Dear design team,

We wash roofs and facades for housing companies. Our crews now work from lifts and ladders, which is slow and is where our accidents happen. We want a multirotor drone that carries a spray nozzle and is fed through a hose by the pressure washer on the ground. We expect to take 1,000 a year.

The washer delivers 150 bar through a hose with an M22 x 1.5 end. The drone lifts 20 m of it, which is 5 kg when filled, and 2 kg of detergent. The tank should hold 10 L, because we plan a separate spraying kit for the same aircraft. Take-off mass is limited to 27 kg by our permit. We need 13 minutes of hover per battery, and our chargers are for 44.4 V packs.

The jet must start at least 250 mm beyond the reach of the rotor blades on that side, with at least 5° of upward trim set by hand on the ground.

One person must make it ready for the van without tools, with propellers and spray gear still on. The space is 620 mm wide, 2,100 mm long and 750 mm high.

It works in spray, detergent and sun, and lands on rough ground. The electronics must be protected to IP65.

We can pay €6,500 per aircraft, without hose and washer. Your plant makes agricultural spraying equipment, so please keep to its limits: tooling has to pay for itself within 3,000 aircraft, and assembly is bench work by hand.

Regards,
Operations manager

---

**What has to be lifted, and by how many rotors**

Hose and detergent take 7 kg of the 27 kg, so the dry aircraft may weigh 20 kg. Hover thrust is 27 × 9.81 = 265 N. For gusts and a swinging hose I want about twice that.

Hover time decides the rotors. Four propellers of 762 mm sweep 1.82 m², and I estimate 3,200 W in the hover. Eight of 457 mm sweep 1.31 m². At equal efficiency they need 3,200 × √(1.82/1.31) = 3,770 W. A 16 Ah pack at 44.4 V holds 710 Wh, which gives 13.3 minutes with four and 11.3 with eight. I take four, though the aircraft then comes down if one motor fails. That could kill someone below, so the manual, which goes with every aircraft, is to have the ground beneath fenced off and everyone, crew included, kept, for as long as the rotors turn, at least as far away as the highest point of that job is above the ground. Whether the buyer can clear that much ground round lived-in houses is still to be asked; if not, it takes more rotors.

Each rotor should give 150 N and take 5.6 N m at 4,000 rpm, so total thrust is 600/265 = 2.3 times the weight. A direct-drive outrunner rated at 3.75 N m, with a 6 N m peak, covers that. At 0.095 N m/A full thrust draws 59 A, within an 80 A controller.

**Where the hose pulls and the jet leaves**

A hose hung under the middle would drop between the skids and lie under the aircraft at landing. A nozzle there would spray through the rotor wash. So I run one straight water line under the body, 100 mm above the floor: hose in at the nose, nozzle out under the tail. The rear blades reach 796 mm behind the middle and the nozzle 1,126 mm, which leaves 330 mm.

The price is paid by the front motors. The filled hose hangs 604 mm ahead of the middle and adds 50 × 0.604/(4 × 0.415) = 18 N to each front rotor's 66 N. Dry weight lying aft gives a little back; I estimate 81 N. That needs 5.6 × 81/150 = 3.0 N m. A motor with a 20 mm stator stack is rated at exactly that and has no margin, so I take a 25 mm stack, which gives 3 × 25/20 = 3.75 N m.

The 14 x 1.5 mm pipes are stainless 316. At 150 bar their hoop stress is 15 × 12.5/(2 × 1.5) = 62 MPa. Turned nipples are welded to their ends. Aluminium poles of 30 x 1 mm carry the side loads: the hose bends the inlet pole by 50 × 486 = 24 N m at its clamp, or 38 MPa. The bought valve is normally shut, so a lost supply stops the water.

The poles are clamped in a bent channel that pivots between two laser-cut plates on the landing gear. Two hand knobs, 95 mm from the pivot, hold the trim. The hose's 30.2 N m asks 159 N of each. Tightened to 2 N m, an M6 knob clamps with about 1.7 kN, and friction of 0.15 holds 250 N. The range is -2° to +7°. At +7° the cup on the inlet pole is about 9 mm off the floor, so I stop there.

**Getting two metres into a van**

Open, the blades span 2,022 mm. Arms that fold down fail at once: the front arm is 422 mm above the floor and its rotor is 520 mm out. Arms that unplug leave four loose parts and power connectors in the wet. So the arms swing back along the body, front pair rearward and rear pair forward.

They have to pass each other. A lock sleeve is 33 mm in radius and a tube 20 mm, so a 58 mm difference in arm height leaves 5 mm. The rear pair folds first. Before that, the front propellers' blades are turned away from the body, clear of the rear arms.

Each arm turns on an 8 mm stainless pin and, when open, lies in a half-round tongue on its socket. A hand sleeve with an M48 x 3 thread draws a 5° cone over tongue and arm. Six turns move it 18 mm, 6 mm more than its 12 mm overlap. A greased O-ring resists loosening. One socket, one root fitting and one sleeve serve all four corners, because the arms on one diagonal use socket and fitting upside down. That saves moulds.

For the arm tubes I compare carbon and 6061-T6. Carbon would save roughly 0.1 kg an arm, but the price aim decides for sawn aluminium tube, 40 x 1.5 mm. Where it leaves the root fitting it sees 150 × 408 = 61 N m, which on 1,683 mm³ is 36 MPa.

**A body that holds arms, tank and battery**

Laid-up plates with brackets would need little tooling but many hours of bench work. At 1,000 a year a moulded tub in PA6-GF30 is better: it forms bays, cable rails, ribs and screw towers in one piece. It asks for draft, walls near 3 mm, and cored towers. At most 82 N m arrives at each socket, about 0.84 kN in each bolt on the pulled side. A 4 mm aluminium nut plate behind the wall spreads this, and bulkheads take it across the body. The covers are moulded in ASA for the sun.

The tank is rotation-moulded HDPE, which gives a hollow handle and closed shape from cheap tooling. It lifts out upward, as does the battery behind it. A ridge on its side marks the 2 L to fly with; a full tank and the hose together are an overload. So with the hose kit the flight controller is to be set to refuse to climb if the throttle at lift-off shows a tank filled far beyond the mark. One litre adds 4% to the weight but only 2% to the rotor speed, so the smallest excess it catches is to be tested, and below that only the mark guards.

The electronics sit in the nose under a gasketed canopy. Slit rubber seals close the two cable rails. Rails, tail and motor pods drain instead, and hold only potted units and joints.

**Blades, motors and legs**

The blades are moulded in PA6-GF30 in two hands. I estimate 2.1 kN of pull at full speed. Beside the 10.2 mm bore the root has (32 - 10.2) × 6.4 = 140 mm², so the mean stress is 15 MPa. Bending comes on top, so I carry the full 32 x 6.4 mm section out to 20 mm from the bolt before it becomes an aerofoil. Damp nylon fatigues, so the peak stress at the bore's edge must be worked out before release, and the first blades need a spin and fatigue test.

Motor mounts, clamp caps, bells and pod covers are die-cast A380; the bearings sit in a carrier turned from bar. The pod cover's fins cool the controller. Shafts are turned, hardened and ground.

For landing I take 3 g: 795 N, or 199 N a leg. The legs splay 18°, and below the cross bar each sees 61.5 × 151 = 9.3 N m, or 25 MPa in 20 x 1.5 mm tube. Moulded half-shells with pegs join the tubes, so the landing gear needs no welding. Foam covers the skid ends.

**Bought parts, cables, assembly and service**

Frameless motors, controllers, battery, avionics, valve, injector and all water fittings but the nipples are bought. Two 16 mm² leads carry 72 A in the hover. Each arm's cable is threaded on the bench, and the rear ones run forward in the rails; with slit seals an arm comes off with its plugs on. Two satellite aerials give the heading, so no compass sits above the power wiring.

Landing gear goes on first, then sockets, board, arms with their motors, the pressure-tested water line, tray and covers. Tank, battery and propellers come last.

**Check against the brief**

- Take-off mass 27 kg: missed. My estimate is 19.7 + 5 + 2 = 26.7 kg, of which the longer motor stacks take 0.5 kg. Aluminium tubes and all wiring may bring it to 21.3 kg dry, so 28.3 kg. The 24 Ah pack that the hover needs would add 4.3 × 8/16 = 2.2 kg, which makes 28.9 to 30.5 kg; within 27 kg at most 0.1 kg of detergent could then fly, and by the higher figure not even the full hose. Carbon arms give back only 0.4 kg, so I must ask the buyer whether the permit can be raised.
- Hover 13 minutes: missed in practice. The 13.3 minutes run the battery flat; with a fifth kept for landing it is 10.7. It takes a 24 Ah pack in a deeper carrier, whose depth is still to be worked out, and its extra 2.2 kg hangs on the same answer. Power grows with mass to the power of 1.5, so at 30.5 kg I expect 13.3 × 0.8 × 24/16 × (27/30.5)^1.5 = 13.3 minutes. That is only 2% over, on an estimate, so it must be measured before the pack is chosen.
- Hose, 5 kg: by calculation the thrust lifts it, at 30.5 kg with 600/299 = 2.0 times the weight. But each front rotor then carries 9 N more and has only 150/90 = 1.7 times its load, short of the twice I want: weight must move aft, or the hose inlet inward. It needs 5.6 × 90/150 = 3.4 N m, which would overload a 20 mm stack but is within the 3.75 N m of the 25 mm one. The front motors' temperature is to be tested.
- Washer, 150 bar, M22 x 1.5: the thread fits, the pipes hold at 62 MPa against a yield of about 205 MPa, and bought fittings are rated at 250 bar; the welds aren't shown until pressure-tested.
- Battery supply, 44.4 V: met, 12 × 3.7 V.
- Tank, 10 L: to be tested by filling. Full, it makes 19.7 + 10 = 29.7 kg even without the hose, and up to 21.3 + 2.2 + 10 = 33.5 kg with the 24 Ah pack, so the spraying kit may need a still higher permit.
- Jet 250 mm clear: met, 313 mm from the orifice at full trim.
- Trim 5°: met, 7°. It can't be changed in flight, so the aircraft lands as trimmed: at 7° the cup is 9 mm off flat ground, at 5° it is 27 mm. On rough ground I would stay at 5°.
- Van space 620 x 2,100 x 750 mm: met at about 548 x 1,859 x 674 mm, propellers and lance on, hose off.
- No tools: drawn so, but not shown for one person; the hand force at the arm clips is to be tested, and their 33 mm mouths widened if it is too high.
- IP65: to be tested.
- Spray, detergent and sun: open. ASA suits the sun; the buyer must name the detergent, and nylon, tank and anodising be tried in it.
- Rough landings: to be tested by drop. A stone over 27 mm strikes the cup even at 5°, which calls for longer legs; the van leaves 76 mm.
- €6,500: not costed; parts, labour and tooling must be priced before release. Aluminium tube, the moulded tub and shared arm parts serve it.
- Tooling within 3,000 aircraft: not costed; shared moulds and stock tube serve it.
- Bench work by hand: planned so, but the steps are still to be timed.

The model below still has the 16 Ah pack and its carrier. I hold its release for the pack and the permit.

design.py (build123d, millimetres) builds the pieces and their assembly, and ends with product, the parts list, where each made piece names the folder of its shop programs. Its other words: bodies: what moves as one, the first standing still; joins: how the copies of a body hold; joints: a tree, each at 0 in the pose drawn; stops: copies that meet at the end of a range; followers: pushed along until they touch; springs: their two ends; cables: drawn only; order: each copy with the way it comes from, and how far; show: about six seconds of the product at work; carries: the load of its use; yearly: how many are made in a year; spec: the ratings, loads, sizes and flows of such a product; drives: what moves each axis; tools: tool points with their payload; balances: it walks, flies, swims or balances; harnesses: wires and cables with their ends, holds and runs, cut to length. Part 1 of 4:

FILE: design.py
"""Hose-fed washing quadcopter on a cross-folding 10 L frame. The nose points to -y, the lance to +y; the aircraft's left is +x."""

from functools import cache
from math import atan2, copysign, cos, degrees, pi, radians, sin, sqrt, tan

from build123d import *


DRAFT = 1
DEEP_DRAFT = 0.6  # tall ribs and walls
CAST_DRAFT = 2
CLEAR = {3: 3.4, 4: 4.5, 5: 5.5, 6: 6.6}  # clearance holes, ISO 273
PITCH = {3: 0.5, 4: 0.7, 5: 0.8, 6: 1}
SLIP = 0.05  # off a spigot
PILOT = {3.5: 2.8}  # for thread-forming screws
INSERT_L = {3: 5, 4: 8, 5: 9}
SPACERS = {5: (8, 5.2), 6: (10, 6.2)}  # outside and bore; latch and blades turn on them
SPACER_HOLES = {size: d + 0.2 for size, (d, _) in SPACERS.items()}
LARGE_WASHER = (15, 5.3, 1.2)  # ISO 7093 M5
CLINCH_NUTS = {5: (6.4, 8.7, 2), 6: (8.7, 11, 4)}  # hole, body, height
RIVET_NUTS = {3: (5, 9), 4: (6, 11)}  # hole, length
CORD = 2  # O-rings

# Layout
ROTOR_X, ROTOR_Y = 630, 415
ARM_L, ARM_SWEEP, FOLD_ANGLE = 520, 25, 115
BODY_Z = 385  # underside of the frame; heights of body pieces count from here
ARM_Z = {-1: 37, 1: 95}  # front and rear arms fold past each other
CORNERS = {"front left": (1, -1), "front right": (-1, -1), "rear left": (1, 1), "rear right": (-1, 1)}
ROTOR_ANGLES = (65, -6, -36, -11)
SIDES = (1, -1)
ROOT_X = ROTOR_X - ARM_L * cos(radians(ARM_SWEEP))
ROOT_Y = ROTOR_Y - ARM_L * sin(radians(ARM_SWEEP))

# Body frame
SIDE_X, CORNER_Y, NOSE_Y, TAIL_X, TAIL_Y = 135, 232, -256, 48, 266
FRAME_PLAN = [(0, NOSE_Y), (SIDE_X, -CORNER_Y), (SIDE_X, CORNER_Y), (TAIL_X, TAIL_Y)]
DECK, REAR_DECK, DECK_STEP_Y, BROW_ANGLE = 96, 125, 50, 30
FLOOR, FRAME_WALL, WALL_RIM = 3.5, 3.2, 3
TANK_BAY_X, TANK_BAY_Y = 103, (-101, 42.5)
BATTERY_BAY_X, BATTERY_BAY_Y = 87.5, (47, 148)
BAY_RAMP, BAY_RAMP_DEPTH, FRONT_RAMP_DEPTH = 14, 9, 14  # degrees and depths of the funnel that leads the battery in
BAY_R, BATTERY_BAY_R = 6, 3
GUIDE_X, GUIDE_Y, GUIDE_FROM = 50, (-96.3, 38.3), 36  # ribs that steady the tank
RIB, FLOOR_RIB_H = 2, 9
FLOOR_RIBS_X, FLOOR_RIBS_Y = (-74, -19, 19, 74), (-200, -166, -60, -10, 81, 192, 212)
BULKHEAD_Y, BULKHEAD_T, CORNER_WEB = 140, 2, 7  # they carry the arms' bending from side to side
BULKHEAD_TOPS = {-1: [(95, 40), (SIDE_X, 68)], 1: [(BATTERY_BAY_X, 72), (122, 124), (SIDE_X, 124)]}  # x and z
DAM_Y, DAM_SLOT_X, DAM_SLOT_W, DAM_SILL = (-103.6, -101.2), 118, 19, 40  # shuts the avionics bay off from each rail
NODE_X, NODE_D, NODE_DEPTH = 131, 4.5, 2  # dimples that core the floor where walls meet
NODES = [*[(NODE_X, y) for y in (sum(DAM_Y) / 2, BULKHEAD_Y, CORNER_Y - WALL_RIM)], (TANK_BAY_X + 1.5, sum(DAM_Y) / 2), (BATTERY_BAY_X + 4, BULKHEAD_Y + 3)]
DAM_SEAL_LIP, DAM_SEAL_TIGHT = 2.5, 0.5
LANES = {"low": 50, "coax": 66, "arm": 81}  # heights of the cables in a rail
LEAD_LANES = {"plus": 56, "minus": 46}  # each battery lead has a bore of its own in the left rail
ARM_BUNDLE_D, LEAD_D, COAX_D, SIGNAL_BUNDLE_D, CABLE_GRIP = 10, 7.6, 1.8, 3, 0.9  # a seal's bore is that share of its cable
DRAINS, DRAIN_D = [(0, 172), (0, 240), (54, 172), (46, 202), (46, 236), (119, -80), (119, -35), (119, 35), (119, 96), (119, 176), (104, 202), (114, 222)], 4
RAIL_RIBS_Z, RAIL_RIB_Y, RAIL_RIB_H = (12, 48, 84), 58, 4
NOSE_RIBS_X, NOSE_RIB_H = (96, 112, 128), 3
TOWER_D, TOWER_CORE_D, TOWER_CAP = 10, 6, 9
CANOPY_SCREWS = [(s * x, y) for x, y in ((95, -222), (34, -117), (86, -114)) for s in SIDES]
COVER_SCREWS = [(101, 66), (-101, 66), (92, 228), (-92, 228)]
BOSS_D = {3: 8.5, 4: 10}
WALL_CABLE_D, WALL_CABLE_SHIFT = 25, 2  # an XT60 plug passes
NUT_PLATE, NUT_PLATE_T, NUT_PLATE_R, NUT_PLATE_BORE = (77, 48), 4, 3, 29  # behind each arm socket
GLAND_AT, GLAND_D = (0, -126), 12
BREATHERS = [(0, -222), (-52, -126)]  # before and behind the bulkhead
LIMBERS, LIMBER_D = [(19, -247), (74, -237), *[(x, y) for x in (19, 74) for y in (-183, -153, -122)]], 8  # gaps in the floor ribs
LIGHT_Z, LIGHT_D = 70, 16

# Covers
COVER_WALL, COVER_R, COVER_LAP = 2.4, 5, 0.3
GASKET_T, GASKET_SQUEEZE, GASKET_W = 4, 1, 5
RIM = DECK + GASKET_T - GASKET_SQUEEZE
COVER_X = SIDE_X + COVER_LAP
WELL_D = 8
WELL_HOLE_D = 4  # room for the unlike shrinkage of cover and frame
CANOPY_FACETS = (  # three points of each plane on the left side
    ((COVER_X, 0, RIM), (COVER_X, -230, RIM), (COVER_X - 1, 0, RIM + 20)),
    ((COVER_X, -233, RIM), (0, -257, RIM), (0, -256.5, RIM + 20)),
    ((0, -101.5, RIM), (100, -101.5, RIM), (0, -102.5, RIM + 20)),
    ((0, -102, 110), (100, -102, 110), (0, -178, 200)),
    ((COVER_X, -104, 114), (COVER_X, -233, 106), (68, -172, 196)),
    ((COVER_X, -233, 104), (58, -246, 119), (66, -176, 194)),
    ((58, -246, 117), (0, -257, 120), (0, -184, 206)),
)
HUMP_Z, WING_Z = 143, 135
HUMP_FACETS = (
    ((COVER_X, 0, REAR_DECK), (COVER_X, 230, REAR_DECK), (126, 0, HUMP_Z)),
    ((COVER_X, 233, REAR_DECK), (TAIL_X, 267, REAR_DECK), (TAIL_X, 259, HUMP_Z)),
    ((0, 267, REAR_DECK), (TAIL_X, 267, REAR_DECK), (0, 263, HUMP_Z)),
    ((0, DECK_STEP_Y, REAR_DECK), (100, DECK_STEP_Y, REAR_DECK), (0, DECK_STEP_Y + 2, HUMP_Z)),
    ((0, 0, HUMP_Z), (100, 0, HUMP_Z), (0, 100, HUMP_Z)),
    ((0, 238, HUMP_Z), (100, 238, HUMP_Z), (0, 267, 135)),
)
WING_FACETS = (
    ((0, 138, REAR_DECK), (SIDE_X, 138, REAR_DECK), (0, 141, WING_Z)),
    ((SIDE_X, 138, REAR_DECK), (182, 152, REAR_DECK), (SIDE_X, 141, WING_Z)),
    ((182, 152, REAR_DECK), (206, 186, REAR_DECK), (203, 186, WING_Z)),
    ((206, 186, REAR_DECK), (185, 231, REAR_DECK), (200, 186, WING_Z)),
    ((0, 231, REAR_DECK), (185, 231, REAR_DECK), (0, 228, WING_Z)),
    ((0, 0, WING_Z), (100, 0, WING_Z), (0, 100, WING_Z)),
)
STRIP_Y, STRIP_T, STRIP_LIP, STRIP_LEAF, STRIP_GRIP = (-94, 36), 3.5, 12, 2, 0.5

# Tank, 10 L
TANK_WALL, TANK_R, BELLY_R, CREASE_R, TANK_X = 3, 10, 16, 3.1, 99.5
SEAT_Z = DECK + STRIP_T
SHOULDER_FACETS = (
    ((TANK_X, 0, SEAT_Z - 0.5), (TANK_X, 40, SEAT_Z - 0.5), (0, 0, SEAT_Z - 2.5)),
    ((145, -60, 100), (133, 40, 100), (145, -60, 120)),
    ((145, -60, 100), (136, -110, 100), (145, -60, 120)),
    ((145, -60, 118), (133, 40, 118), (86, 0, 228)),
    ((145, -60, 118), (136, -110, 118), (68, -168, 206)),
    ((0, -99, 110), (100, -97, 110), (0, -175, 200)),
    ((0, -177, 200), (60, -171, 200), (0, -177, 220)),
    ((0, -136, 228), (100, -136, 225), (0, -177, 214)),
    ((0, 0, 230), (0, 40, 230), (100, 0, 226)),
    ((0, 41, 100), (100, 39, 100), (0, 41, 200)),
)
BELLY_FACETS = (
    ((TANK_X, 0, 90), (TANK_X, 30, 90), (97, 0, -130)),
    ((0, -97, 0), (100, -95, 0), (0, -97, 100)),
    ((0, 39, 0), (100, 37, 0), (0, 39, 100)),
    ((0, 0, -138), (0, 30, -138), (100, 0, -128)),
    ((0, 0, 150), (0, 30, 150), (100, 0, 145)),
)
PANEL = [(-42, -38), (36, -38), (36, 34), (-20, 34), (-42, 6)]  # recess in each shoulder
PANEL_AT, PANEL_DEPTH = (115, -15, 172), 3
CATCH_Z, LEVEL_Z, RIDGE_Y, RIDGE_H = 85, -48, (-49, -9), 1  # ridges on each side: one catches under the rail strip, one marks the 2 L that fly with the hose
NECK_TILT, NECK_D, NECK_L = 20, 104, 60
NECK = Location((0, -118, 261), (NECK_TILT, 0, 0))  # middle of the neck's rim
HANDLE_PATH, HANDLE_BEND, HANDLE_W, HANDLE_T = [(-38, 215), (-38, 274), (26, 279), (26, 215)], 15, 38, 21
SPOUT_D, SPOUT_L, SPOUT_BORE = 40, 32, 25
SPOUT = Location((0, -30, -158), (180, 0, 0))
CAP_WALL, CAP_SKIRT, CAP_LOBES, CAP_LOBE, CAP_SPOKES, CAP_RIM, CAP_DEPTH = 2.6, 2, 18, 2.5, 3, 3.5, 19
CAP_PITCH, CAP_TURNS, CAP_PLAY, CAP_BEAD, CAP_RELIEF = 6, 1.25, 2.7, 2.1, 7.5  # the threads overlap 1.5 and clear by 0.5 a side
BEAD_H, BEAD_TIP, BEAD_FLANK, BEAD_FROM = 2.1, 1.2, 30, 3.5
SEAL_T, SEAL_SQUEEZE, SEAL_W, SEAL_TIGHT = 2, 0.4, 7, 0.4
CAP_LIFT = SEAL_T - SEAL_SQUEEZE
VENT_D = 12  # M12 x 1.5

# Battery, 12S 16 Ah
BATTERY_W, BATTERY_T, BATTERY_Z, BATTERY_Y = 164, 92, (-40, 187), sum(BATTERY_BAY_Y) / 2
BATTERY_HANDLE = 56
POWER_Y, POWER_Z, POWER_SCREW_X = 170, 118, 34
POWER_SCREWS = [(s * POWER_SCREW_X, POWER_Y) for s in SIDES]
POWER_BODY = (50, 26, 36)
POWER_TOP, POWER_BLADES = HUMP_Z + 3, [Pos(s * 12, 0) for s in SIDES]
POWER_GAP, POWER_SEAL_T, POWER_SEAL_R, POWER_WINDOW = 3.7, 5, 2, (8, 15)  # closed-cell foam round each blade
LATCH_Y, LATCH_Z, LATCH_T, LATCH_L, LATCH_W, LATCH_BOSS_D = 212, 150, 4.5, 24, 24, 22
LATCH_POST_D, LATCH_SPACER, BATTERY_PLAY = 12, 8.5, 0.8  # the spacer passes through the cover and stands on the post
LATCH_FIN, LATCH_TURN, LATCH_STOP_D, DETENT_H, DETENT_R = 9, 90, 4, 0.6, (6, 10)
CARRIER_T, CARRIER_X, CARRIER_Y, CARRIER_TAB = 1.5, 85, (51, 180), 24
CARRIER_TABS, CARRIER_NOTCH = ((82, 104), (161, 180)), 8
CARRIER_SCREWS = [(s * (CARRIER_X + 15), (a + b) / 2 + 1) for s in SIDES for a, b in CARRIER_TABS]
CARRIER_WINDOW, CARRIER_WINDOW_X = (52, 66), 36

# Arm fold: x runs along the arm from the hinge, y toward the side to which it folds
ARM_D, ARM_WALL, ARM_FROM, ARM_TO = 40, 1.5, 14, 475
ROOT_D, ROOT_BORE, ROOT_END, ROOT_MITRE, ROOT_LIP_D = 48, 40.25, 112, 8, 35
EYE_Y, EYE_D, EYE_H = 30, 17.5, 47.3
EYE_RIB, EYE_RIB_H, EYE_RIB_L, EYE_RIB_R = 4, 22, 22, 1.5  # a cross rib and a slanted stay carry the arm's bending into the eye
EYE_STAY, EYE_STAY_L, EYE_STAY_OFF, EYE_STAY_ANGLE = 3, 48, 4.5, 35
BUSH_D, BUSH_L, BUSH_FLANGE_D, BUSH_FLANGE = 10, 10, 15, 1
PIN_D, PIN_PLAY, PIN_HEAD_D, PIN_HEAD, PIN_FLATS, PIN_THREAD = 8, 0.04, 12, 3, 10, 11
PIN_RELIEF_D, PIN_RELIEF, PIN_CENTRE = 4.6, 2, 1.2
CROSS_BOLT_X, CROSS_BOLT_D, SUNK_HEAD_D, SUNK_DEPTH = 35, 4.1, 8.96, 0.5  # ISO 10642 M4
WALL_U = -(ROOT_X - SIDE_X) / cos(radians(ARM_SWEEP))  # where the arm's axis meets the frame's side
WALL_Y = ROOT_Y + WALL_U * sin(radians(ARM_SWEEP))
SOCKET_WALL, SOCKET_H, SOCKET_BASE = 4.4, 58.4, (-48, 48)
SOCKET_NOSE, SOCKET_NOSE_W, SOCKET_CHEEK_Y, SOCKET_CABLE_D = 45, 62, 47, 30
SOCKET_BOLTS = [(y, z) for y in (-28, 32) for z in (-16, 16)]
PLATE_NUTS = [(y - WALL_CABLE_SHIFT, z) for y, z in SOCKET_BOLTS]
SOCKET_FACE = Plane((WALL_U, 0, 0), x_dir=(-sin(radians(ARM_SWEEP)), cos(radians(ARM_SWEEP)), 0), z_dir=(cos(radians(ARM_SWEEP)), sin(radians(ARM_SWEEP)), 0))
TONGUE_END, TONGUE_R, TONGUE_CONE = 62, 27.5, 5
SLEEVE_TO, SLEEVE_WALL, SLEEVE_R, SLEEVE_RIBS = 92, 3, 33, 24
SLEEVE_PITCH, SLEEVE_TURNS, SLEEVE_THREAD_FROM, ROOT_THREAD_FROM = 3, 6, 80, 75  # M48 x 3
LOCK_RING_BORE, LOCK_GROOVE_D, LOCK_GROOVE_W, SLEEVE_BORE, SLEEVE_TAKE_UP = 44.5, 44.7, 3, 48.3, 5  # the greased ring drags in the sleeve wherever the cone comes tight
SLEEVE_FROM, SLEEVE_STEP = SOCKET_NOSE + SLEEVE_TAKE_UP, TONGUE_END + SLEEVE_TAKE_UP
FOLDED_X = ROOT_X + EYE_Y * sin(radians(ARM_SWEEP)) + EYE_Y
CLIP_Y, CLIP_W, CLIP_WALL, CLIP_MOUTH, CLIP_DROP = 102, 20, 4.5, 33, 17
CLIP_LIP, CLIP_FLARE = 8, 28  # length and angle of the lips that lead the tube in
CLIP_BASE, CLIP_FOOT, CLIP_SCREW_Y = (26, 42), 4, 15

# Drive: z runs up the motor's axis from the arm's axis, x outward
POD_D, POD_Z, POD_WALL, POD_DECK, POD_PORT_D, MOTOR_SEAT_D = 88, 20, 2.4, 3.5, 22, 81
CLAMP_X, CLAMP_WALL, CLAMP_GAP = (-88, -45.5), 3, 0.5
CLAMP_SCREWS = [(x, y) for x in (-79, -55) for y in (-26, 26)]
CLAMP_BOSS_D, CLAMP_BOSS, CAP_BOSS, CLAMP_FLANGE = 9, 9, 6, 3.5
FINS_X, FIN_H = (-85, -73, -61, -49), 1.8
TWIST_SCREW_X, TWIST_BOSS_Z, TWIST_HOLE_D = -67, 26, 4.2
POD_COVER_H, POD_COVER_WALL, POD_SCREW_R, POD_BOSS_D, POD_TAP = 8, 2, 37, 6.5, 7
POD_FIN, POD_FIN_PITCH, POD_FINS, POD_DRAINS, POD_DRAIN_D = 1.4, 7, 12, [(34, 0), (-34, 0)], 3
POD_PATTERN = PolarLocations(POD_SCREW_R, 4, 45).locations
POD_SCREWS = [(p.position.X, p.position.Y) for p in POD_PATTERN]
ESC_X, ESC_W, ESC_Z, ESC_EAR = (-28, 14), 40, 8, 3
GAP_PAD, GAP_PAD_GAP = 1.25, 1  # beds the controller on the finned cover
ESC_SCREWS = [(-7, 27), (-7, -27)]
PHASE_X, PHASE_BUSH_D, PHASE_BORE = 32.5, 14, 10
BUNG_L, BUNG_IN, BUNG_BORE = 10, 80, 9  # the slack that lets a drive slide off its tube lies before the bung
BEARING_BORE, BEARING_D, BEARING_W, BEARING_RACE = 12, 24, 6, 15.8  # 6901 with lip seals
BEARING_SEAT_D = BEARING_D - 0.01  # M7
STATOR_D, STATOR_BORE, STATOR_Z, YOKE_D, TEETH, TOOTH_W = 81, 44, (26, 51), 58, 36, 2.6
COIL_W, COIL_R, COIL_END = 4.8, (29.5, 38.5), 2.5
HOLDER_D, PILOT_D, PILOT_Z, HOLDER_BORE, HOLDER_PCD, HOLDER_TAP = 48, 28, 18, 21, 36, 10
HOLDER_SCREWS = [(sx * HOLDER_PCD / sqrt(8), sy * HOLDER_PCD / sqrt(8)) for sx in SIDES for sy in SIDES]
PRELOAD_GAP = 1  # for the wave spring between bell and upper bearing
BEARINGS_Z = (PILOT_Z, STATOR_Z[1] - PRELOAD_GAP - BEARING_W)
RING_D, RING_BORE, RING_Z, MAGNETS, MAGNET_W, AIR_GAP = 89, 86, (25, 56), 42, 5, 0.5
BELL_RIM_Z, BELL_WEB_Z, BELL_TOP, BELL_BOSS_D, BELL_BOSS_Z, BELL_SPIGOT_Z = 57, (55.5, 58.5), 60, 38, 52, 53
BELL_SPIGOT_D, BELL_NOSE_D = RING_BORE - SLIP, BEARING_RACE - 0.4
VENTS, VENT_WINDOW = 8, [(24, -6), (37, -11), (37, 11), (24, 6)]
SHAFT_HEAD_D, SHAFT_HEAD, SHAFT_END_Z, SHAFT_TIGHT = 16, 4, 13.5, 0.03
JOURNAL_D = BEARING_BORE - 0.01  # g5: the shaft slides in by hand
SHIM_T, GROOVE_D, CIRCLIP_T, CIRCLIP_D = 0.5, 9, 1.1, 18.5  # DIN 6799
HUB_T, HUB_D, HUB_END_D, HUB_PLATE_T, HUB_PLATE_W = 8, 38, 22, 3, 20
HUB_SCREW_X, HUB_SCREW_Y = 5, 12  # their heads stop the folding blades
HUB_SCREWS = [(sx * HUB_SCREW_X, sy * HUB_SCREW_Y) for sx in SIDES for sy in SIDES]
HUB_WINDOWS, HUB_WINDOW_D = (-14, 0, 14), 9
BLADE_X, BLADE_ROOT_D, BLADE_ROOT_T, BLADE_HOLE_D, BLADE_FOLD, BLADE_STOW = 30, 32, 6.4, 6.1, 109.5, 85
BLADE_DRAFT = 2
BLADE_WASHER_D, BLADE_WASHER, BLADE_SPACER = 20, 1, 9  # the bolt clamps plate, spacer and hub; a wave spring sets the friction
BLADE_Z = BELL_TOP + HUB_T + BLADE_WASHER + BLADE_ROOT_T / 2
BLADE_SPRING_Z = BLADE_Z + BLADE_ROOT_T / 2 + BLADE_WASHER
HUB_PLATE_Z = BELL_TOP + HUB_T + BLADE_SPACER
PROP_PITCH, BLADE_CAMBER, BLADE_EDGE, BLADE_SECTIONS = 279, 0.06, 1, 19  # 30 x 11 inch: 150 N and 5.6 N m at 4000 rpm
AEROFOIL = ((0, 0, 0), (0.1, 0.62, 0.44), (0.3, 1, 0.94), (0.6, 0.74, 0.89), (1, 0, 0))  # shares of chord, thickness and camber
BLADE_ROWS = [  # from the bolt: distance, leading edge, trailing edge, thickness, share of the full twist, squareness
    *[(x, BLADE_ROOT_D / 2, -BLADE_ROOT_D / 2, BLADE_ROOT_T, 0, 1) for x in (18, 20)],  # the neck keeps the root's full section
    (30, 16, -20, 6.4, 0.2, 0.7), (48, 17, -37, 5.4, 0.55, 0.15), (70, 19, -47, 4.8, 0.8, 0),
    (100, 19, -46, 4.4, 1, 0), (150, 18, -41, 4, 1, 0), (215, 17, -34, 3.4, 1, 0), (285, 15, -26, 2.8, 1, 0), (351, 12, -16, 2, 1, 0),
]

# Landing gear
GEAR_D, GEAR_WALL, SPLAY = 20, 1.5, 18
LEG_X, LEG_Y, BAR_Z = 113, 133, 160
SKID_L, CUSHION_D, CUSHION_L, CUSHION_TIGHT = 570, 32, 115, 0.6
SKID_Z = CUSHION_D / 2
LEG_SPAN = (BODY_Z - SKID_Z) / cos(radians(SPLAY))
BRACE_SPAN = (BODY_Z - BAR_Z) / cos(radians(SPLAY))
SKID_X = LEG_X + LEG_SPAN * sin(radians(SPLAY))
BRACE_X = LEG_X + BRACE_SPAN * sin(radians(SPLAY))
TEE_WALL, TEE_L, TEE_BRANCH, TEE_GAP, TEE_STOP = 3.2, 52, 46, 0.4, 15
TEE_SCREW_D, TEE_SCREW_OFF, TEE_BOSS_D, TEE_BOSS, TEE_SEAT, TEE_POCKET_D, TEE_POST_D, TEE_POST = 3.5, 16, 10.5, 9, 4, 7.2, 8, 12.5
PEG_D, PEG_H, PEG_AT, PEG_HOLE_D = 4, 2, 30, 4.5  # pegs of the tees that enter the tubes
FOOT_X, FOOT_W, FOOT_T, FOOT_D, FOOT_L, FOOT_STOP = (-26, 18), 52, 4.5, 27, 46, 11
FOOT_SCREWS = [(x, y) for x in (-15, 11) for y in (-19.5, 19.5)]
FOOT_SLIT, FOOT_SLIT_L, FOOT_EAR_W, PINCH_AT = 3, 24, 11, (-17.5, -38)
LEG_L = LEG_SPAN - FOOT_STOP - TEE_STOP
BAR_L = 2 * (BRACE_X - TEE_STOP)
LEG_PEGS = [(BRACE_SPAN - FOOT_STOP, 90), (LEG_SPAN - FOOT_STOP - PEG_AT, 0)]  # distance along the tube, angle round it
BAR_PEGS = [(PEG_AT - TEE_STOP, 0), (BAR_L + TEE_STOP - PEG_AT, 0)]
SKID_PEGS = [(SKID_L / 2 + s * LEG_Y, 0) for s in SIDES]

# Lance: sizes count from its pivot
LANCE_Z, LANCE_PITCH = 100, (-2, 7)
POLE_D, POLE_WALL, POLE_FROM, POLE_ENDS = 30, 1, 48, {-1: 520, 1: 645}
END_D, END_WALL, END_GRIP, END_OUT, END_RIBS, END_HOLE_D, END_GROMMET_BORE = 54, 2.5, 24, 30, 12, 20, 13.5
PIPE_D, PIPE_WALL, PIPE_TIPS = 14, 1.5, {-1: 535, 1: 1080}
G14_D, G14_PITCH, G14_L, PORT_L = 13.157, 1.337, 12, 13  # G1/4 stud and port, ISO 228 and ISO 1179
PIPE_SEAL = (20.6, 13.7, 2)  # bonded seal between collar and port
STUD_IN = G14_L - PIPE_SEAL[2]
NIPPLE_L, NIPPLE_SPIGOT, NIPPLE_PLAY, WATER_D = 28, 5, 0.1, 8
NIPPLE_RELIEF_D, NIPPLE_RELIEF, NIPPLE_COLLAR_D, NIPPLE_FLATS, NIPPLE_FLATS_Z = 11.2, 2.5, 19.6, 17, (14, 21)
VALVE_L, VALVE_W, VALVE_TOP, VALVE_STEM_D, VALVE_CABLE_D, VALVE_SCREWS = 56, 30, 62, 10, 5, [(0, 16), (0, -16)]
INJECTOR_FROM, INJECTOR_L, FITTING_FLATS = VALVE_L / 2 + PIPE_SEAL[2], 44, 22
SUCTION_AT, SUCTION_H, SUCTION_PORT_D, SUCTION_D, COCK_OUTLET = 9, 30, 11, 6, (20, 20)  # the detergent's way from cock to injector
PIPE_FROM = {-1: VALVE_L / 2 - STUD_IN, 1: INJECTOR_FROM + INJECTOR_L - STUD_IN}
SWIVEL_L, HOSE_THREAD_D, HOSE_THREAD_L, HOSE_END_L, HOSE_D = 34, 22, 11, 34, 13  # M22 x 1.5
HOSE_ON_GROUND = [(-45, -800, (-0.5, -0.87, 0)), (-190, -1010, (-0.57, -0.82, 0))]
QUICK_L, QUICK_PLUG_D, NOZZLE_L, NOZZLE_PLUG, ORIFICE_D = 40, 11.8, 16, 16, 1.4  # 1/4 inch quick plug
QUICK_CATCH, QUICK_CATCH_AT = 0.6, 6
CRADLE_T, CRADLE_W, CRADLE_L, CRADLE_FLOOR, CRADLE_TOP = 3, 74, 236, -20, 13
SADDLE_Y, SADDLE_L, SADDLE_WALL, SADDLE_BOSS_D, SADDLE_HOLE_D = 83, 70, 3.2, 9.5, 4.2
SADDLE_SCREWS = [(x, y) for x in (-21, 21) for y in (-27, 27)]
LOCK_R, LOCK_SLOT_W, PIVOT_HOLE_D = 95, 6.3, 6.1
HANGER_T, HANGER_R, HANGER_BAR_D = 3, 10, 20.3
HANGER_WINDOW, HANGER_WINDOW_Y = (58, 20), 50
HANGER_OUTLINE = [(108, -24), (150, 50), (150, 77), (108, 77), (48, 22)]
BAR_UP = BAR_Z - LANCE_Z
TIE_BOLT_IN, BAR_CLAMP_WALL, BAR_CLAMP_EAR, BAR_CLAMP_SLIT, BAR_PINCH_Z = 17, 3.5, 24, 4, 18.5

# Avionics
BOARD_Y, BOARD_Z, BOARD_SIZE, BOARD_T, BOARD_R = -183, 14, (130, 78), 2, 6
BOARD_HOLES = [(x, y) for x in (58, -58) for y in (-32, 32)]
BOARD_HOLE_D, BATTERY_PAD_HOLE_D = 3.2, 7
TERMINAL_W, TERMINAL_H, LUG_T = 11, 9, 1
MOTOR_SOCKETS = [(sx * 36, sy * 17) for sx, sy in CORNERS.values()]
THROTTLE_SOCKETS = [(sx * 46, sy * 31) for sx, sy in CORNERS.values()]
BATTERY_PADS, CONTROL_SOCKET, MODULE_SOCKET, VALVE_SOCKET = [(10, 8), (10, -8)], (0, 32), (18, 32), (-18, 32)
STANDOFF_L, TRAY_T, TRAY_SIZE, TRAY_R = 75, 2, (170, 84), 10
TRAY_Z = BOARD_Z + BOARD_T + STANDOFF_L
TRAY_TOP = TRAY_Z + TRAY_T
TRAY_SLOTS, TRAY_SLOT = [(0, 31)], (50, 12)
UNITS = {  # middle on the tray, size
    "Flight controller": ((0, -8), (54, 40, 16)),
    "Power module": ((67, 0), (28, 40, 12)),
    "Satellite unit": ((-68, 0), (28, 42, 12)),
    "Receiver": ((-40.5, -4), (20, 36, 10)),
}
PORTS = {  # JST GH sockets: unit, its end face, x, pins
    "outputs": ("Flight controller", 1, 0, 6), "light": ("Flight controller", 1, -16, 5), "satellite": ("Flight controller", -1, -2, 8),
    "radio": ("Flight controller", -1, -16, 3), "supply": ("Flight controller", -1, 16, 6),
    "module": ("Power module", -1, 3, 6), "receiver": ("Receiver", -1, -3, 3), "position": ("Satellite unit", -1, -3, 4),
}
GH_PITCH, GH_H, GH_DEPTH = 1.25, 4.3, 3
AERIAL_X, AERIAL_Y, AERIAL_Z, AERIAL_D, AERIAL_L, AERIAL_STUD = 152, 82, 100, 22, 95, 10
BRACKET_T, BRACKET_W, BRACKET_L, BRACKET_H, BRACKET_SCREW_Y, BRACKET_SCREW_Z = 2.5, 42, 29, 20, 12, 13
COAX_Z, COAX_BUSH_D, COAX_BORE = 70, 8, 2
TIE_MOUNT_H, TIE_Y, TAIL_TIE_Y = 4, 20, 116
TIE_MOUNTS = [(s, TIE_Y, z) for s in SIDES for z in LANES.values()]


# Sketches and features that many pieces share

def outline(points, plane=Plane.XY, radius=0):
    """A closed sketch through the points, its corners rounded."""
    with BuildSketch(plane) as sketch:
        Polygon(*anticlockwise(points), align=None)
        if radius:
            fillet(sketch.vertices(), radius)
    return sketch.sketch


def anticlockwise(points):
    points = list(points)
    area = sum(a[0] * b[1] - a[1] * b[0] for a, b in zip(points, points[1:] + points[:1]))
    return points if area > 0 else points[::-1]


def rectangle(x0, x1, y0, y1):
    return [(x0, y0), (x1, y0), (x1, y1), (x0, y1)]


def hexagon(flats, x=0, y=0):
    return [(x + flats / sqrt(3) * cos(k * pi / 3), y + flats / sqrt(3) * sin(k * pi / 3)) for k in range(6)]


def both_sides(half):
    return [*half, *[(-x, y) for x, y in reversed(half) if x]]


def lean(length, angle=DRAFT):
    return length * tan(radians(angle))


def grown(points, by):
    """The polygon with each side moved outward."""
    corners = [Vector(p) for p in anticlockwise(points)]
    normals = [(b - a).normalized().cross(Vector(0, 0, 1)) for a, b in zip(corners, corners[1:] + corners[:1])]
    moved = [p + (m + n) * (by / (1 + m.dot(n))) for p, m, n in zip(corners, normals[-1:] + normals, normals)]
    return [(p.X, p.Y) for p in moved]


def prism(points, root, tip, draft=0, radius=0, plane=Plane.XY):
    """A polygon extruded between two heights. It has its size at the tip and grows toward the root by the draft."""
    solid = Solid.extrude(outline(points, plane.offset(tip), radius).face(), plane.z_dir * (root - tip))
    sides = [face for face in solid.faces() if abs(face.normal_at().dot(plane.z_dir)) < 0.5]
    return solid.draft(sides, Plane(plane.offset(tip).origin, z_dir=plane.z_dir * (tip - root)), draft) if draft else solid


def pad(points, root, tip, draft=0, radius=0, plane=Plane.XY, pattern=(Location(),), mode=Mode.ADD):
    """Adds a prism at each place of the pattern."""
    solid = prism(points, root, tip, draft, radius, plane)
    add([place * solid for place in pattern], mode=mode)


def pocket(*sizes, **more):
    pad(*sizes, **more, mode=Mode.SUBTRACT)


def bosses(places, d, root, tip, draft=0, plane=Plane.XY, mode=Mode.ADD):
    """A round boss at each place, d across at its tip."""
    length, way = abs(tip - root), plane.z_dir * copysign(1, tip - root)
    feet = [Plane(plane.from_local_coords((x, y, root)), x_dir=plane.x_dir, z_dir=way) for x, y in places]
    add([Solid.make_cone(d / 2 + lean(length, draft), d / 2, length, foot) if draft else Solid.make_cylinder(d / 2, length, foot) for foot in feet], mode=mode)


def holes(places, d, root, tip, draft=0, plane=Plane.XY):
    bosses(places, d, root, tip, draft, plane, Mode.SUBTRACT)


def tapped(places, d, mouth, end):
    """Blind threads, with the tap drill three pitches deeper."""
    holes(places, d, mouth, end)
    holes(places, d - PITCH[d], mouth, end + copysign(3 * PITCH[d], end - mouth))


def turned(profile, radius=0, mode=Mode.ADD):
    """Revolves (radius, z) points about Z."""
    revolve(outline(profile, Plane.XZ, radius), Axis.Z, mode=mode)


def facet_plane(facet, inside):
    a, b, c = map(Vector, facet)
    normal = (b - a).cross(c - a)
    return Plane(a, z_dir=normal * copysign(1, normal.dot(a - Vector(inside))))


@cache
def faceted(facets, inside, radius, wall=0):
    """The symmetric body behind the facets, with all edges rounded; with a wall, the room inside it."""
    with BuildPart() as body:
        with Locations(inside):
            Box(700, 700, 400)
        for facet in facets:
            left, right = (facet_plane([(s * x, y, z) for x, y, z in facet], inside) for s in SIDES)
            for plane in (left, right) if abs(left.z_dir.X) > 1e-6 else (left,):
                split(bisect_by=plane.offset(-radius), keep=Keep.BOTTOM)
        offset(amount=radius - wall, kind=Kind.ARC)
    return body.part


def tube(d, bore, length):
    with BuildPart() as part:
        with BuildSketch():
            Circle(d / 2)
            Circle(bore / 2, mode=Mode.SUBTRACT)
        extrude(amount=length)
    return part.part


MIDDLE = [(0, 0)]
FAR = 400


# Body

def frame_block(inset, floor, side_draft):
    """The frame's outline, drawn up from the floor. Its ends have draft; outside, its sides are upright for the arm sockets."""
    down = Plane((0, 0, DECK), z_dir=(0, 0, -1))
    with BuildPart() as block:
        pad(grown(both_sides(FRAME_PLAN), -inset), floor, FRAME_TOP)
        draft([face for face in block.faces() if abs(face.normal_at().Y) > 0.5], down, DRAFT + side_draft)
        if side_draft:
            draft([face for face in block.faces() if abs(face.normal_at().X) > 0.9], down, side_draft)
    return block.part


def wall_at(z):
    return WALL_RIM + lean(DECK - z, DEEP_DRAFT)


def above_deck(lift=0):
    """All that lies above the frame's rim, which rises to the brow and steps up behind the tank."""
    line = [(-FAR, DECK + lean(FAR - CORNER_Y, BROW_ANGLE)), (-CORNER_Y, DECK), (BATTERY_BAY_Y[0] + 1, DECK), (DECK_STEP_Y, REAR_DECK), (FAR, REAR_DECK)]
    with BuildPart() as space:
        pad([*[(y, z + lift) for y, z in line], (FAR, FAR), (-FAR, FAR)], -FAR, FAR, plane=Plane.YZ)
    return space.part


FRAME_TOP = REAR_DECK + 5
FEET_SCREWS = [(sx * (LEG_X + x), sy * LEG_Y + sx * y) for sx, sy in CORNERS.values() for x, y in FOOT_SCREWS]
BOARD_SCREWS = [(x, BOARD_Y + y) for x, y in BOARD_HOLES]
TOWERS = ((CANOPY_SCREWS, RIM), (COVER_SCREWS, REAR_DECK), (POWER_SCREWS, POWER_Z))
LATCH_POST, LATCH_SEAT, LATCH_ROOM = [(0, LATCH_Y)], LATCH_Z - COVER_WALL, LATCH_SPACER - COVER_WALL
SIDE_HOLES = (  # (y, z) places and diameter, alike in both side walls
    ([(sy * (WALL_Y - WALL_CABLE_SHIFT), z) for sy, z in ARM_Z.items()], WALL_CABLE_D),
    ([(sy * (WALL_Y - y), z + up) for sy, z in ARM_Z.items() for y, up in SOCKET_BOLTS], CLEAR[5]),
    ([(-sy * CLIP_Y + s * CLIP_SCREW_Y, z - CLIP_DROP) for sy, z in ARM_Z.items() for s in SIDES], RIVET_NUTS[4][0]),
    ([(AERIAL_Y + s * BRACKET_SCREW_Y, AERIAL_Z + BRACKET_SCREW_Z) for s in SIDES], RIVET_NUTS[3][0]),
    ([(AERIAL_Y, COAX_Z)], COAX_BUSH_D),
)


def cut_bays(wall=0):
    """The two bays; with their wall, the battery's runs square into the tank's."""
    tank, battery = rectangle(-TANK_BAY_X, TANK_BAY_X, *TANK_BAY_Y), rectangle(-BATTERY_BAY_X, BATTERY_BAY_X, 0 if wall else BATTERY_BAY_Y[0], BATTERY_BAY_Y[1])
    for bay, radius in ((tank, BAY_R), (battery, BATTERY_BAY_R)):
        pocket(grown(bay, wall - lean(FRAME_TOP + 1 - DECK, DEEP_DRAFT)), -1, FRAME_TOP + 1, DEEP_DRAFT, radius + wall)


def bay_funnel():
    """The ramps at the mouth of the battery bay: on three sides at the rear deck, and on the lower front wall."""
    front, rear = BATTERY_BAY_Y
    foot = REAR_DECK - BAY_RAMP_DEPTH
    with BuildPart() as funnel:
        pad(grown(rectangle(-BATTERY_BAY_X, BATTERY_BAY_X, 0, rear), -lean(REAR_DECK - DECK, DEEP_DRAFT)), REAR_DECK + 1, foot, BAY_RAMP, BATTERY_BAY_R)
        pad(rectangle(BAY_R - BATTERY_BAY_X, BATTERY_BAY_X - BAY_R, front, BATTERY_Y), DECK + 1, DECK - FRONT_RAMP_DEPTH, BAY_RAMP)
    return funnel.part


@cache
def frame_room(into_wall=0):
    """The trough inside the frame: avionics bay, two rails and the tail."""
    with BuildPart() as room:
        add(frame_block(WALL_RIM - into_wall, FLOOR - into_wall, DEEP_DRAFT))
        cut_bays(FRAME_WALL - into_wall)
    return room.part


def bulkhead(end, line):
    """A cross wall between two arm sockets; it stands on the line and on its mirror image, and is lowest where the cables cross."""
    with BuildPart() as wall:
        pad([*[(x, y - BULKHEAD_T / 2) for x, y in line], *[(x, y + BULKHEAD_T / 2) for x, y in reversed(line)]], 0, BULKHEAD_TOPS[end][-1][1], DEEP_DRAFT)
        pad([(0, 0), (0, BULKHEAD_TOPS[end][0][1]), *BULKHEAD_TOPS[end], (SIDE_X, 0)], -FAR, FAR, plane=Plane.XZ, mode=Mode.INTERSECT)
        mirror(about=Plane.YZ)
    return wall.part


def dam_slot(x, more=0):
    """The tapered slot of a rail's dam, seen along the rail."""
    sill = DAM_SLOT_W / 2 + more
    rim = sill + lean(DECK - DAM_SILL)
    return [(x - sill, DAM_SILL - more), (x + sill, DAM_SILL - more), (x + rim, DECK), (x - rim, DECK)]


def rail_dams():
    with BuildPart() as dams:
        pad(rectangle(TANK_BAY_X - BAY_R, SIDE_X, *DAM_Y), 0, DECK, DEEP_DRAFT)
        pocket(dam_slot(DAM_SLOT_X), -FAR, FAR, plane=Plane.XZ)
        mirror(about=Plane.YZ)
    return dams.part


def make_body_frame():
    with BuildPart() as ribs:
        pad(rectangle(-RIB / 2, RIB / 2, -FAR, FAR), 0, FLOOR_RIB_H, DRAFT, pattern=[Pos(x, 0) for x in FLOOR_RIBS_X])
        pad(rectangle(-FAR, FAR, -RIB / 2, RIB / 2), 0, FLOOR_RIB_H, DRAFT, pattern=[Pos(0, y) for y in FLOOR_RIBS_Y])
        holes(both_sides(LIMBERS), LIMBER_D, FLOOR_RIB_H, FLOOR, DRAFT)
        add([bulkhead(-1, [(0, -BULKHEAD_Y), (SIDE_X, -BULKHEAD_Y)]), bulkhead(1, [(BATTERY_BAY_X - BAY_R, BULKHEAD_Y + 3), (SIDE_X, BULKHEAD_Y)]), rail_dams()])
        web = [(SIDE_X, CORNER_Y - CORNER_WEB - WALL_RIM), (SIDE_X, CORNER_Y + WALL_RIM), (SIDE_X - CORNER_WEB, CORNER_Y + WALL_RIM)]
        for s in SIDES:
            pad([(s * x, y) for x, y in web], 0, REAR_DECK - 1, DEEP_DRAFT)
        add(frame_room(1), mode=Mode.INTERSECT)
    with BuildPart() as side_holes:
        for places, d in SIDE_HOLES:
            for s in SIDES:
                bosses(places, d, s * (SIDE_X + 1), s * (SIDE_X - wall_at(0) - 1), plane=Plane.YZ)
    with BuildPart() as towers:
        for places, top in TOWERS:
            bosses(places, TOWER_D, FLOOR, top, DRAFT)
            holes(places, 4, top, top - INSERT_L[3] - 1.5)
        bosses(LATCH_POST, LATCH_POST_D, FLOOR, LATCH_SEAT, DRAFT)
        holes(LATCH_POST, 6, LATCH_SEAT, LATCH_SEAT - INSERT_L[5] - 1.5)
        bosses(BOARD_SCREWS, BOSS_D[3], FLOOR, BOARD_Z, DRAFT)
        holes(BOARD_SCREWS, 4, BOARD_Z, FLOOR + 1)
        bosses(FEET_SCREWS + CARRIER_SCREWS, BOSS_D[4], FLOOR, INSERT_L[4] + 4.5, DRAFT)
    with BuildPart() as cores:
        for places, top in TOWERS:
            bosses(places, TOWER_CORE_D, 0, top - TOWER_CAP, DRAFT)
        bosses(FEET_SCREWS + CARRIER_SCREWS, 5, 0, INSERT_L[4] + 2)
        bosses(LATCH_POST, LATCH_POST_D - 5, 0, LATCH_SEAT - INSERT_L[5] - 4.5, DRAFT)
        bosses(both_sides(NODES), NODE_D, 0, NODE_DEPTH, DRAFT)
        bosses(both_sides(DRAINS), DRAIN_D, 0, FLOOR, DRAFT)
        bosses([GLAND_AT, *BREATHERS], GLAND_D + 0.2, 0, FLOOR)
        bosses([(0, LIGHT_Z)], LIGHT_D, -TAIL_Y, 5 - TAIL_Y, plane=Plane.XZ)
    with BuildPart() as part:
        add(frame_block(0, 0, 0))
        for x in NOSE_RIBS_X:
            face = NOSE_Y - x * (NOSE_Y + CORNER_Y) / SIDE_X + lean(DECK)
            pad(rectangle(-RIB / 4, RIB / 4, face - NOSE_RIB_H - 1, face + 1), FRAME_TOP, 0, DEEP_DRAFT, pattern=[Pos(s * x, 0) for s in SIDES])
        add(frame_room(), mode=Mode.SUBTRACT)
        cut_bays()
        add([above_deck(), bay_funnel(), side_holes.part], mode=Mode.SUBTRACT)
        rail_ribs = [Location((0, 0, z), turn) for z in RAIL_RIBS_Z for turn in (0, 180)]
        pad(rectangle(-RAIL_RIB_Y, RAIL_RIB_Y, -RIB / 2, RIB / 2), SIDE_X, SIDE_X + RAIL_RIB_H, 3, plane=Plane.YZ, pattern=rail_ribs)
        for wall, face in zip(TANK_BAY_Y, GUIDE_Y):
            pad(rectangle(-RIB / 2, RIB / 2, wall + copysign(1.2, wall), face + copysign(lean(DECK - GUIDE_FROM, DEEP_DRAFT), wall)), DECK, GUIDE_FROM, DEEP_DRAFT,
                pattern=[Pos(s * GUIDE_X, 0) for s in SIDES])
        add([ribs.part, towers.part])
        add(cores.part, mode=Mode.SUBTRACT)
    return part.part


def canopy_body(wall=0):
    return faceted(CANOPY_FACETS, (0, -180, 130), COVER_R, wall)


def screw_wells(places, seat, body):
    """Sinks a well into a cover at each screw; its floor bears on the frame's tower."""
    with BuildPart() as cups:
        bosses(places, WELL_D + 2 * COVER_WALL, seat + 60, seat, 2)
        add(body, mode=Mode.INTERSECT)
    add(cups.part)
    holes(places, WELL_D, seat + 60, seat + COVER_WALL, 2)
    holes(places, WELL_HOLE_D, seat, seat + COVER_WALL)


def make_canopy():
    with BuildPart() as part:
        add(canopy_body())
        add(canopy_body(COVER_WALL), mode=Mode.SUBTRACT)
        add(above_deck(RIM - DECK), mode=Mode.INTERSECT)
        screw_wells(CANOPY_SCREWS, RIM, canopy_body(COVER_WALL / 2))
    return part.part


def make_canopy_gasket():
    rim = both_sides([(0, NOSE_Y - 1), (COVER_X, -CORNER_Y - 1), (COVER_X, TANK_BAY_Y[0])])
    with BuildPart() as part:
        pad(rim, DECK, REAR_DECK, radius=3)
        pocket(grown(rim, -GASKET_W), DECK, REAR_DECK, radius=2)
        add(above_deck(), mode=Mode.INTERSECT)
        add(above_deck(GASKET_T), mode=Mode.SUBTRACT)
    return part.part


@cache
def rear_cover_body(wall=0):
    with BuildPart() as body:
        for facets in (HUMP_FACETS, WING_FACETS):
            add(faceted(facets, (0, 190, 120), COVER_R, wall))
        split(bisect_by=Plane.XY.offset(REAR_DECK - wall))
        pocket(grown(rectangle(-BATTERY_BAY_X, BATTERY_BAY_X, 0, BATTERY_BAY_Y[1]), wall), HUMP_Z + 5, REAR_DECK - 7, BAY_RAMP, BATTERY_BAY_R + wall)
    return body.part


def detent(start, end, ways, mode=Mode.ADD, at=Location()):
    """V ribs or V grooves that run outward from the latch's axis."""
    pad([(-DETENT_H - 0.4, 0), (DETENT_H + 0.4, 0), (0.4, DETENT_H), (-0.4, DETENT_H)], start, end, plane=Plane.YZ, pattern=[at * p for p in PolarLocations(0, ways)], mode=mode)


LATCH_STOP_X = (LATCH_W + LATCH_STOP_D) / 2 + 2 * lean(LATCH_T, 2)
LATCH_STOP = (LATCH_STOP_X, LATCH_Y + LATCH_STOP_X)


def make_rear_cover():
    width, depth, _ = POWER_BODY
    with BuildPart() as part:
        add(rear_cover_body())
        add(rear_cover_body(COVER_WALL), mode=Mode.SUBTRACT)
        screw_wells(COVER_SCREWS, REAR_DECK, rear_cover_body(COVER_WALL / 2))
        pocket(grown(rectangle(-width / 2, width / 2, POWER_Y - depth / 2, POWER_Y + depth / 2), 0.6), HUMP_Z, HUMP_Z - COVER_WALL, radius=2)
        bosses(LATCH_POST, LATCH_BOSS_D, HUMP_Z - 1, LATCH_Z, 5)
        holes(LATCH_POST, LATCH_BOSS_D - 2 * COVER_WALL, HUMP_Z - COVER_WALL, LATCH_SEAT, 5)
        holes(LATCH_POST, SPACER_HOLES[5] + 0.3, HUMP_Z, LATCH_Z)
        detent(*DETENT_R, 2, at=Pos(0, LATCH_Y, LATCH_Z))
        bosses([LATCH_STOP], LATCH_STOP_D, HUMP_Z - 1, LATCH_Z + LATCH_T, 2)  # one end of the latch meets it shut, the other open
    return part.part

def rail_strip_section():
    """Across the rail, from the frame's side and rim: a lid, two ribs that plug the rail, and a bowed leaf, hollow behind, under which the tank's ridge catches."""
    crest, bay, leaf = TANK_X - STRIP_GRIP - SIDE_X, TANK_BAY_X - SIDE_X, STRIP_LEAF
    inner, outer = bay + FRAME_WALL - 0.2, -wall_at(DECK) + 0.2
    return [(0, 0), (0, STRIP_T), (bay, STRIP_T), (bay - leaf, 0), (crest, -STRIP_LIP / 2), (bay - leaf, -STRIP_LIP), (bay, -STRIP_LIP), (crest + leaf, -STRIP_LIP / 2), (bay, 0),
            (inner, 0), (inner, -6), (inner + 3, -6), (inner + 3, 0), (outer - 3, 0), (outer - 3, -6), (outer, -6), (outer, 0)]


def make_rail_strip():
    half = (STRIP_Y[1] - STRIP_Y[0]) / 2
    with BuildPart() as part:
        pad(rail_strip_section(), -half, half)
    return part.part


def dam_seal(low_cables):
    """A rubber wedge with a bore for each cable and a lip toward the avionics bay; the canopy's gasket keeps it down.
    A knife cut from its edge to each bore lets it on and off the laid cables, and the slot wedges the cuts shut"""
    fore, aft = DAM_Y
    with BuildPart() as part:
        pad(dam_slot(0, DAM_SEAL_TIGHT), 0, fore - aft)
        pad(dam_slot(0, DAM_SEAL_LIP), 0, DAM_SEAL_LIP)
        for z, d in (*low_cables, (LANES["coax"], COAX_D), (LANES["arm"], ARM_BUNDLE_D)):
            holes([(0, z)], CABLE_GRIP * d, fore - aft, DAM_SEAL_LIP)
    return part.part


def make_left_dam_seal():
    return dam_seal([(z, LEAD_D) for z in LEAD_LANES.values()])


def make_right_dam_seal():
    return dam_seal([(LANES["low"], SIGNAL_BUNDLE_D)])


def make_battery_carrier():
    floor, t = BATTERY_Z[0] - CARRIER_T, CARRIER_T
    half = [(CARRIER_X, floor), (CARRIER_X, -t), (CARRIER_X + CARRIER_TAB, -t), (CARRIER_X + CARRIER_TAB, 0), (CARRIER_X - t, 0), (CARRIER_X - t, floor + t)]
    with BuildPart() as part:
        with BuildSketch(Plane.XZ.offset(-CARRIER_Y[1])) as profile:
            Polygon(*both_sides(half), align=None)
            for corners, radius in (((1, 5), t), ((0, 4), 2 * t)):
                fillet([v for v in profile.vertices() if (round(abs(v.X), 3), round(v.Y, 3)) in [half[k] for k in corners]], radius)
        extrude(amount=CARRIER_Y[1] - CARRIER_Y[0])
        for y0, y1 in ((CARRIER_Y[0], CARRIER_TABS[0][0]), (CARRIER_TABS[0][1], CARRIER_TABS[1][0])):
            pocket(rectangle(-FAR, FAR, y0, y1), 0, -CARRIER_NOTCH)
        with BuildSketch(Plane.XY.offset(floor)):
            with Locations([(s * CARRIER_WINDOW_X, BATTERY_Y) for s in SIDES]):
                RectangleRounded(*CARRIER_WINDOW, 8)
        extrude(amount=t, mode=Mode.SUBTRACT)
        holes(CARRIER_SCREWS, CLEAR[4] + 0.3, -t, 0)
    return part.part


def make_battery_latch():
    """A turn button. Left shut, its fin holds a battery so high that the blades stay out of the socket."""
    with BuildPart() as part:
        pad(rectangle(-LATCH_W / 2, LATCH_W / 2, -LATCH_L, LATCH_L), 0, LATCH_T, 2, 8)
        pad(rectangle(-1.3, 1.3, 9, LATCH_L - 2), LATCH_T, LATCH_T + LATCH_FIN, 2, 1, pattern=PolarLocations(0, 2))
        holes(MIDDLE, SPACER_HOLES[5], 0, LATCH_T, DRAFT)
        detent(DETENT_R[0] - 0.5, DETENT_R[1] + 0.5, 360 // LATCH_TURN, Mode.SUBTRACT)
    return part.part


def make_nut_plate():
    with BuildPart() as part:
        with BuildSketch():
            RectangleRounded(*NUT_PLATE, NUT_PLATE_R)
        extrude(amount=NUT_PLATE_T)
        holes(MIDDLE, NUT_PLATE_BORE, 0, NUT_PLATE_T)
        holes(PLATE_NUTS, CLINCH_NUTS[5][0], 0, NUT_PLATE_T)
    return part.part


def make_socket_seal():
    with BuildPart() as part:
        with BuildSketch():
            RectangleRounded(*POWER_BODY[:2], POWER_SEAL_R)
            with Locations(POWER_BLADES):
                RectangleRounded(*POWER_WINDOW, POWER_SEAL_R, mode=Mode.SUBTRACT)
        extrude(amount=POWER_SEAL_T)
    return part.part


def make_aerial_bracket():
    reach, t = AERIAL_X - SIDE_X, BRACKET_T
    with BuildPart() as part:
        with BuildSketch(Plane.XZ) as profile:
            Polygon((0, -t), (BRACKET_L, -t), (BRACKET_L, 0), (t, 0), (t, BRACKET_H), (0, BRACKET_H), align=None)
            fillet(profile.vertices().sort_by_distance((t, 0))[0], t)
            fillet(profile.vertices().sort_by_distance((0, -t))[0], 2 * t)
        extrude(amount=BRACKET_W / 2, both=True)
        holes([(reach, 0)], AERIAL_STUD + 0.3, -t, 0)
        holes([(s * BRACKET_SCREW_Y, BRACKET_SCREW_Z) for s in SIDES], CLEAR[3], 0, t, plane=Plane.YZ)
    return part.part


def make_distribution_board():
    with BuildPart() as part:
        with BuildSketch():
            RectangleRounded(*BOARD_SIZE, BOARD_R)
        extrude(amount=BOARD_T)
        holes(BOARD_HOLES, BOARD_HOLE_D, 0, BOARD_T)
        holes(BATTERY_PADS, BATTERY_PAD_HOLE_D, 0, BOARD_T)
    return part.part


def make_avionics_tray():
    with BuildPart() as part:
        with BuildSketch():
            RectangleRounded(*TRAY_SIZE, TRAY_R)
            with Locations(TRAY_SLOTS):
                SlotOverall(*TRAY_SLOT, mode=Mode.SUBTRACT)
        extrude(amount=TRAY_T)
        holes(BOARD_HOLES, CLEAR[3], 0, TRAY_T)
    return part.part


# Tank

def thread_bead(root_r, tip_r, start, turns=CAP_TURNS, tip=BEAD_TIP):
    """A right-hand thread that rises from the height start."""
    base = tip / 2 + lean(tip_r - root_r, BEAD_FLANK)
    with BuildLine(mode=Mode.PRIVATE) as path:
        Helix(CAP_PITCH, turns * CAP_PITCH, root_r, (0, 0, start))
    section = outline([(root_r, start - base), (tip_r, start - tip / 2), (tip_r, start + tip / 2), (root_r, start + base)], Plane.XZ)
    return Solid.sweep(section.face(), path.wire(), is_frenet=True)


BEAD_START = -BEAD_FROM - CAP_TURNS * CAP_PITCH
GROOVE_DEPTH = CAP_BEAD - 0.1
GROOVE_ROOT = CAP_PITCH - BEAD_TIP - 2 * lean(GROOVE_DEPTH, BEAD_FLANK)
GROOVE_START = BEAD_START - CAP_LIFT - BEAD_TIP - lean(BEAD_H + CAP_BEAD - CAP_PLAY, BEAD_FLANK) - 2 * SLIP - 1.5 * CAP_PITCH


def tank_handle(wall):
    with BuildPart() as handle:
        with BuildLine(Plane.YZ) as path:
            FilletPolyline(*HANDLE_PATH, radius=HANDLE_BEND)
        with BuildSketch(Plane((0, *HANDLE_PATH[0]))):
            Ellipse(HANDLE_W / 2 - wall, HANDLE_T / 2 - wall)
        sweep(path=path.wire())
    return handle.part


@cache
def tank_body(wall=0):
    """The tank's outside; with a wall, the room in it."""
    with BuildPart() as necks:
        bosses(MIDDLE, NECK_D - 2 * wall, -NECK_L + wall, wall, plane=Plane(NECK))
        bosses(MIDDLE, SPOUT_D - 2 * wall, -SPOUT_L, -wall, plane=Plane(SPOUT))
    with BuildPart() as body:
        add(faceted(SHOULDER_FACETS, (0, -50, 170), TANK_R, wall))
        for s in SIDES:
            slope = facet_plane([(s * x, y, z) for x, y, z in SHOULDER_FACETS[3]], (0, 0, 0))
            middle = Vector(s * PANEL_AT[0], *PANEL_AT[1:]).project_to_plane(slope)
            panel = Plane(middle, x_dir=Vector(0, 0, 1).cross(slope.z_dir), z_dir=slope.z_dir)
            pocket(grown([(s * x, y) for x, y in PANEL], 0.4 * wall - 4), 1 - wall, -PANEL_DEPTH - wall, 45, 6 + 0.4 * wall, panel)
        for lobe in (faceted(BELLY_FACETS, (0, -30, 0), BELLY_R, wall), *necks.solids(), tank_handle(wall)):
            add(lobe)
            if wall:
                fillet(body.edges(Select.NEW), CREASE_R)
        if not wall:
            add([place * thread_bead(d / 2 - 0.5, d / 2 + BEAD_H, BEAD_START) for place, d in ((NECK, NECK_D), (SPOUT, SPOUT_D))])
        for z in (CATCH_Z, LEVEL_Z):
            side = Vector(TANK_X, 0, z).project_to_plane(facet_plane(BELLY_FACETS[0], (0, 0, 0))).X - wall
            for s in SIDES:
                pad(rectangle(*RIDGE_Y, z - 0.5, z + 0.5), s * (side - 0.5), s * (side + RIDGE_H), 60, plane=Plane.YZ)
    return body.part


def make_tank():
    with BuildPart() as part:
        add(tank_body())
        add(tank_body(TANK_WALL), mode=Mode.SUBTRACT)
        holes(MIDDLE, SPOUT_BORE, 0, -TANK_WALL, plane=Plane(SPOUT))
    return part.part


def cap_shell(neck, lobes):
    """A lobed cap as it leaves the mould; z = 0 is the seat of its seal."""
    bore, skirt, draft = neck / 2 + CAP_PLAY - CAP_BEAD - 0.1, neck / 2 + CAP_PLAY + CAP_SKIRT, lean(CAP_DEPTH)
    turned([(0, CAP_WALL), (skirt - 1.5, CAP_WALL), (skirt, CAP_WALL - 1.5), (skirt + draft, -CAP_DEPTH), (bore, -CAP_DEPTH), (bore - draft, 0), (0, 0)])
    pad(rectangle(-1.5, CAP_LOBE, -1.2, 1.2), -CAP_DEPTH, 0.5, 2, 1, pattern=PolarLocations(skirt, lobes))
    holes(MIDDLE, VENT_D + 0.2, 0, CAP_WALL)


def cap_thread(neck):
    """Bore, relief and the thread that bears under the neck's. It is too deep to strip off a core, so it is turned."""
    r = neck / 2 + CAP_PLAY
    bore = r - CAP_BEAD
    turned([(0, 0), (r, 0), (r, -CAP_RELIEF), (bore, -CAP_RELIEF), (bore, -CAP_DEPTH), (0, -CAP_DEPTH)], mode=Mode.SUBTRACT)
    for k in range(4):
        add(thread_bead(bore - 0.3, bore + GROOVE_DEPTH, GROOVE_START + k * CAP_PITCH, 1 if k < 3 else 0.25, GROOVE_ROOT), mode=Mode.SUBTRACT)


def filler_cap_moulding():
    rim = NECK_D / 2 + 1.5
    with BuildPart() as part:
        cap_shell(NECK_D, CAP_LOBES)
        for r in (rim, 16):
            turned([(r - 2, CAP_WALL), (r + 0.6, CAP_WALL), (r, CAP_WALL + CAP_RIM), (r - 1.6, CAP_WALL + CAP_RIM)])
        for y in (-6, 6):
            pad(rectangle(14, rim - 1, y - 0.8, y + 0.8), CAP_WALL, CAP_WALL + CAP_RIM - 0.5, 3, pattern=PolarLocations(0, CAP_SPOKES, 270))
    return part.part


def make_filler_cap():
    with BuildPart() as part:
        add(filler_cap_moulding())
        cap_thread(NECK_D)
    return part.part


def outlet_cap_moulding():
    with BuildPart() as part:
        cap_shell(SPOUT_D, CAP_LOBES // 2)
    return part.part
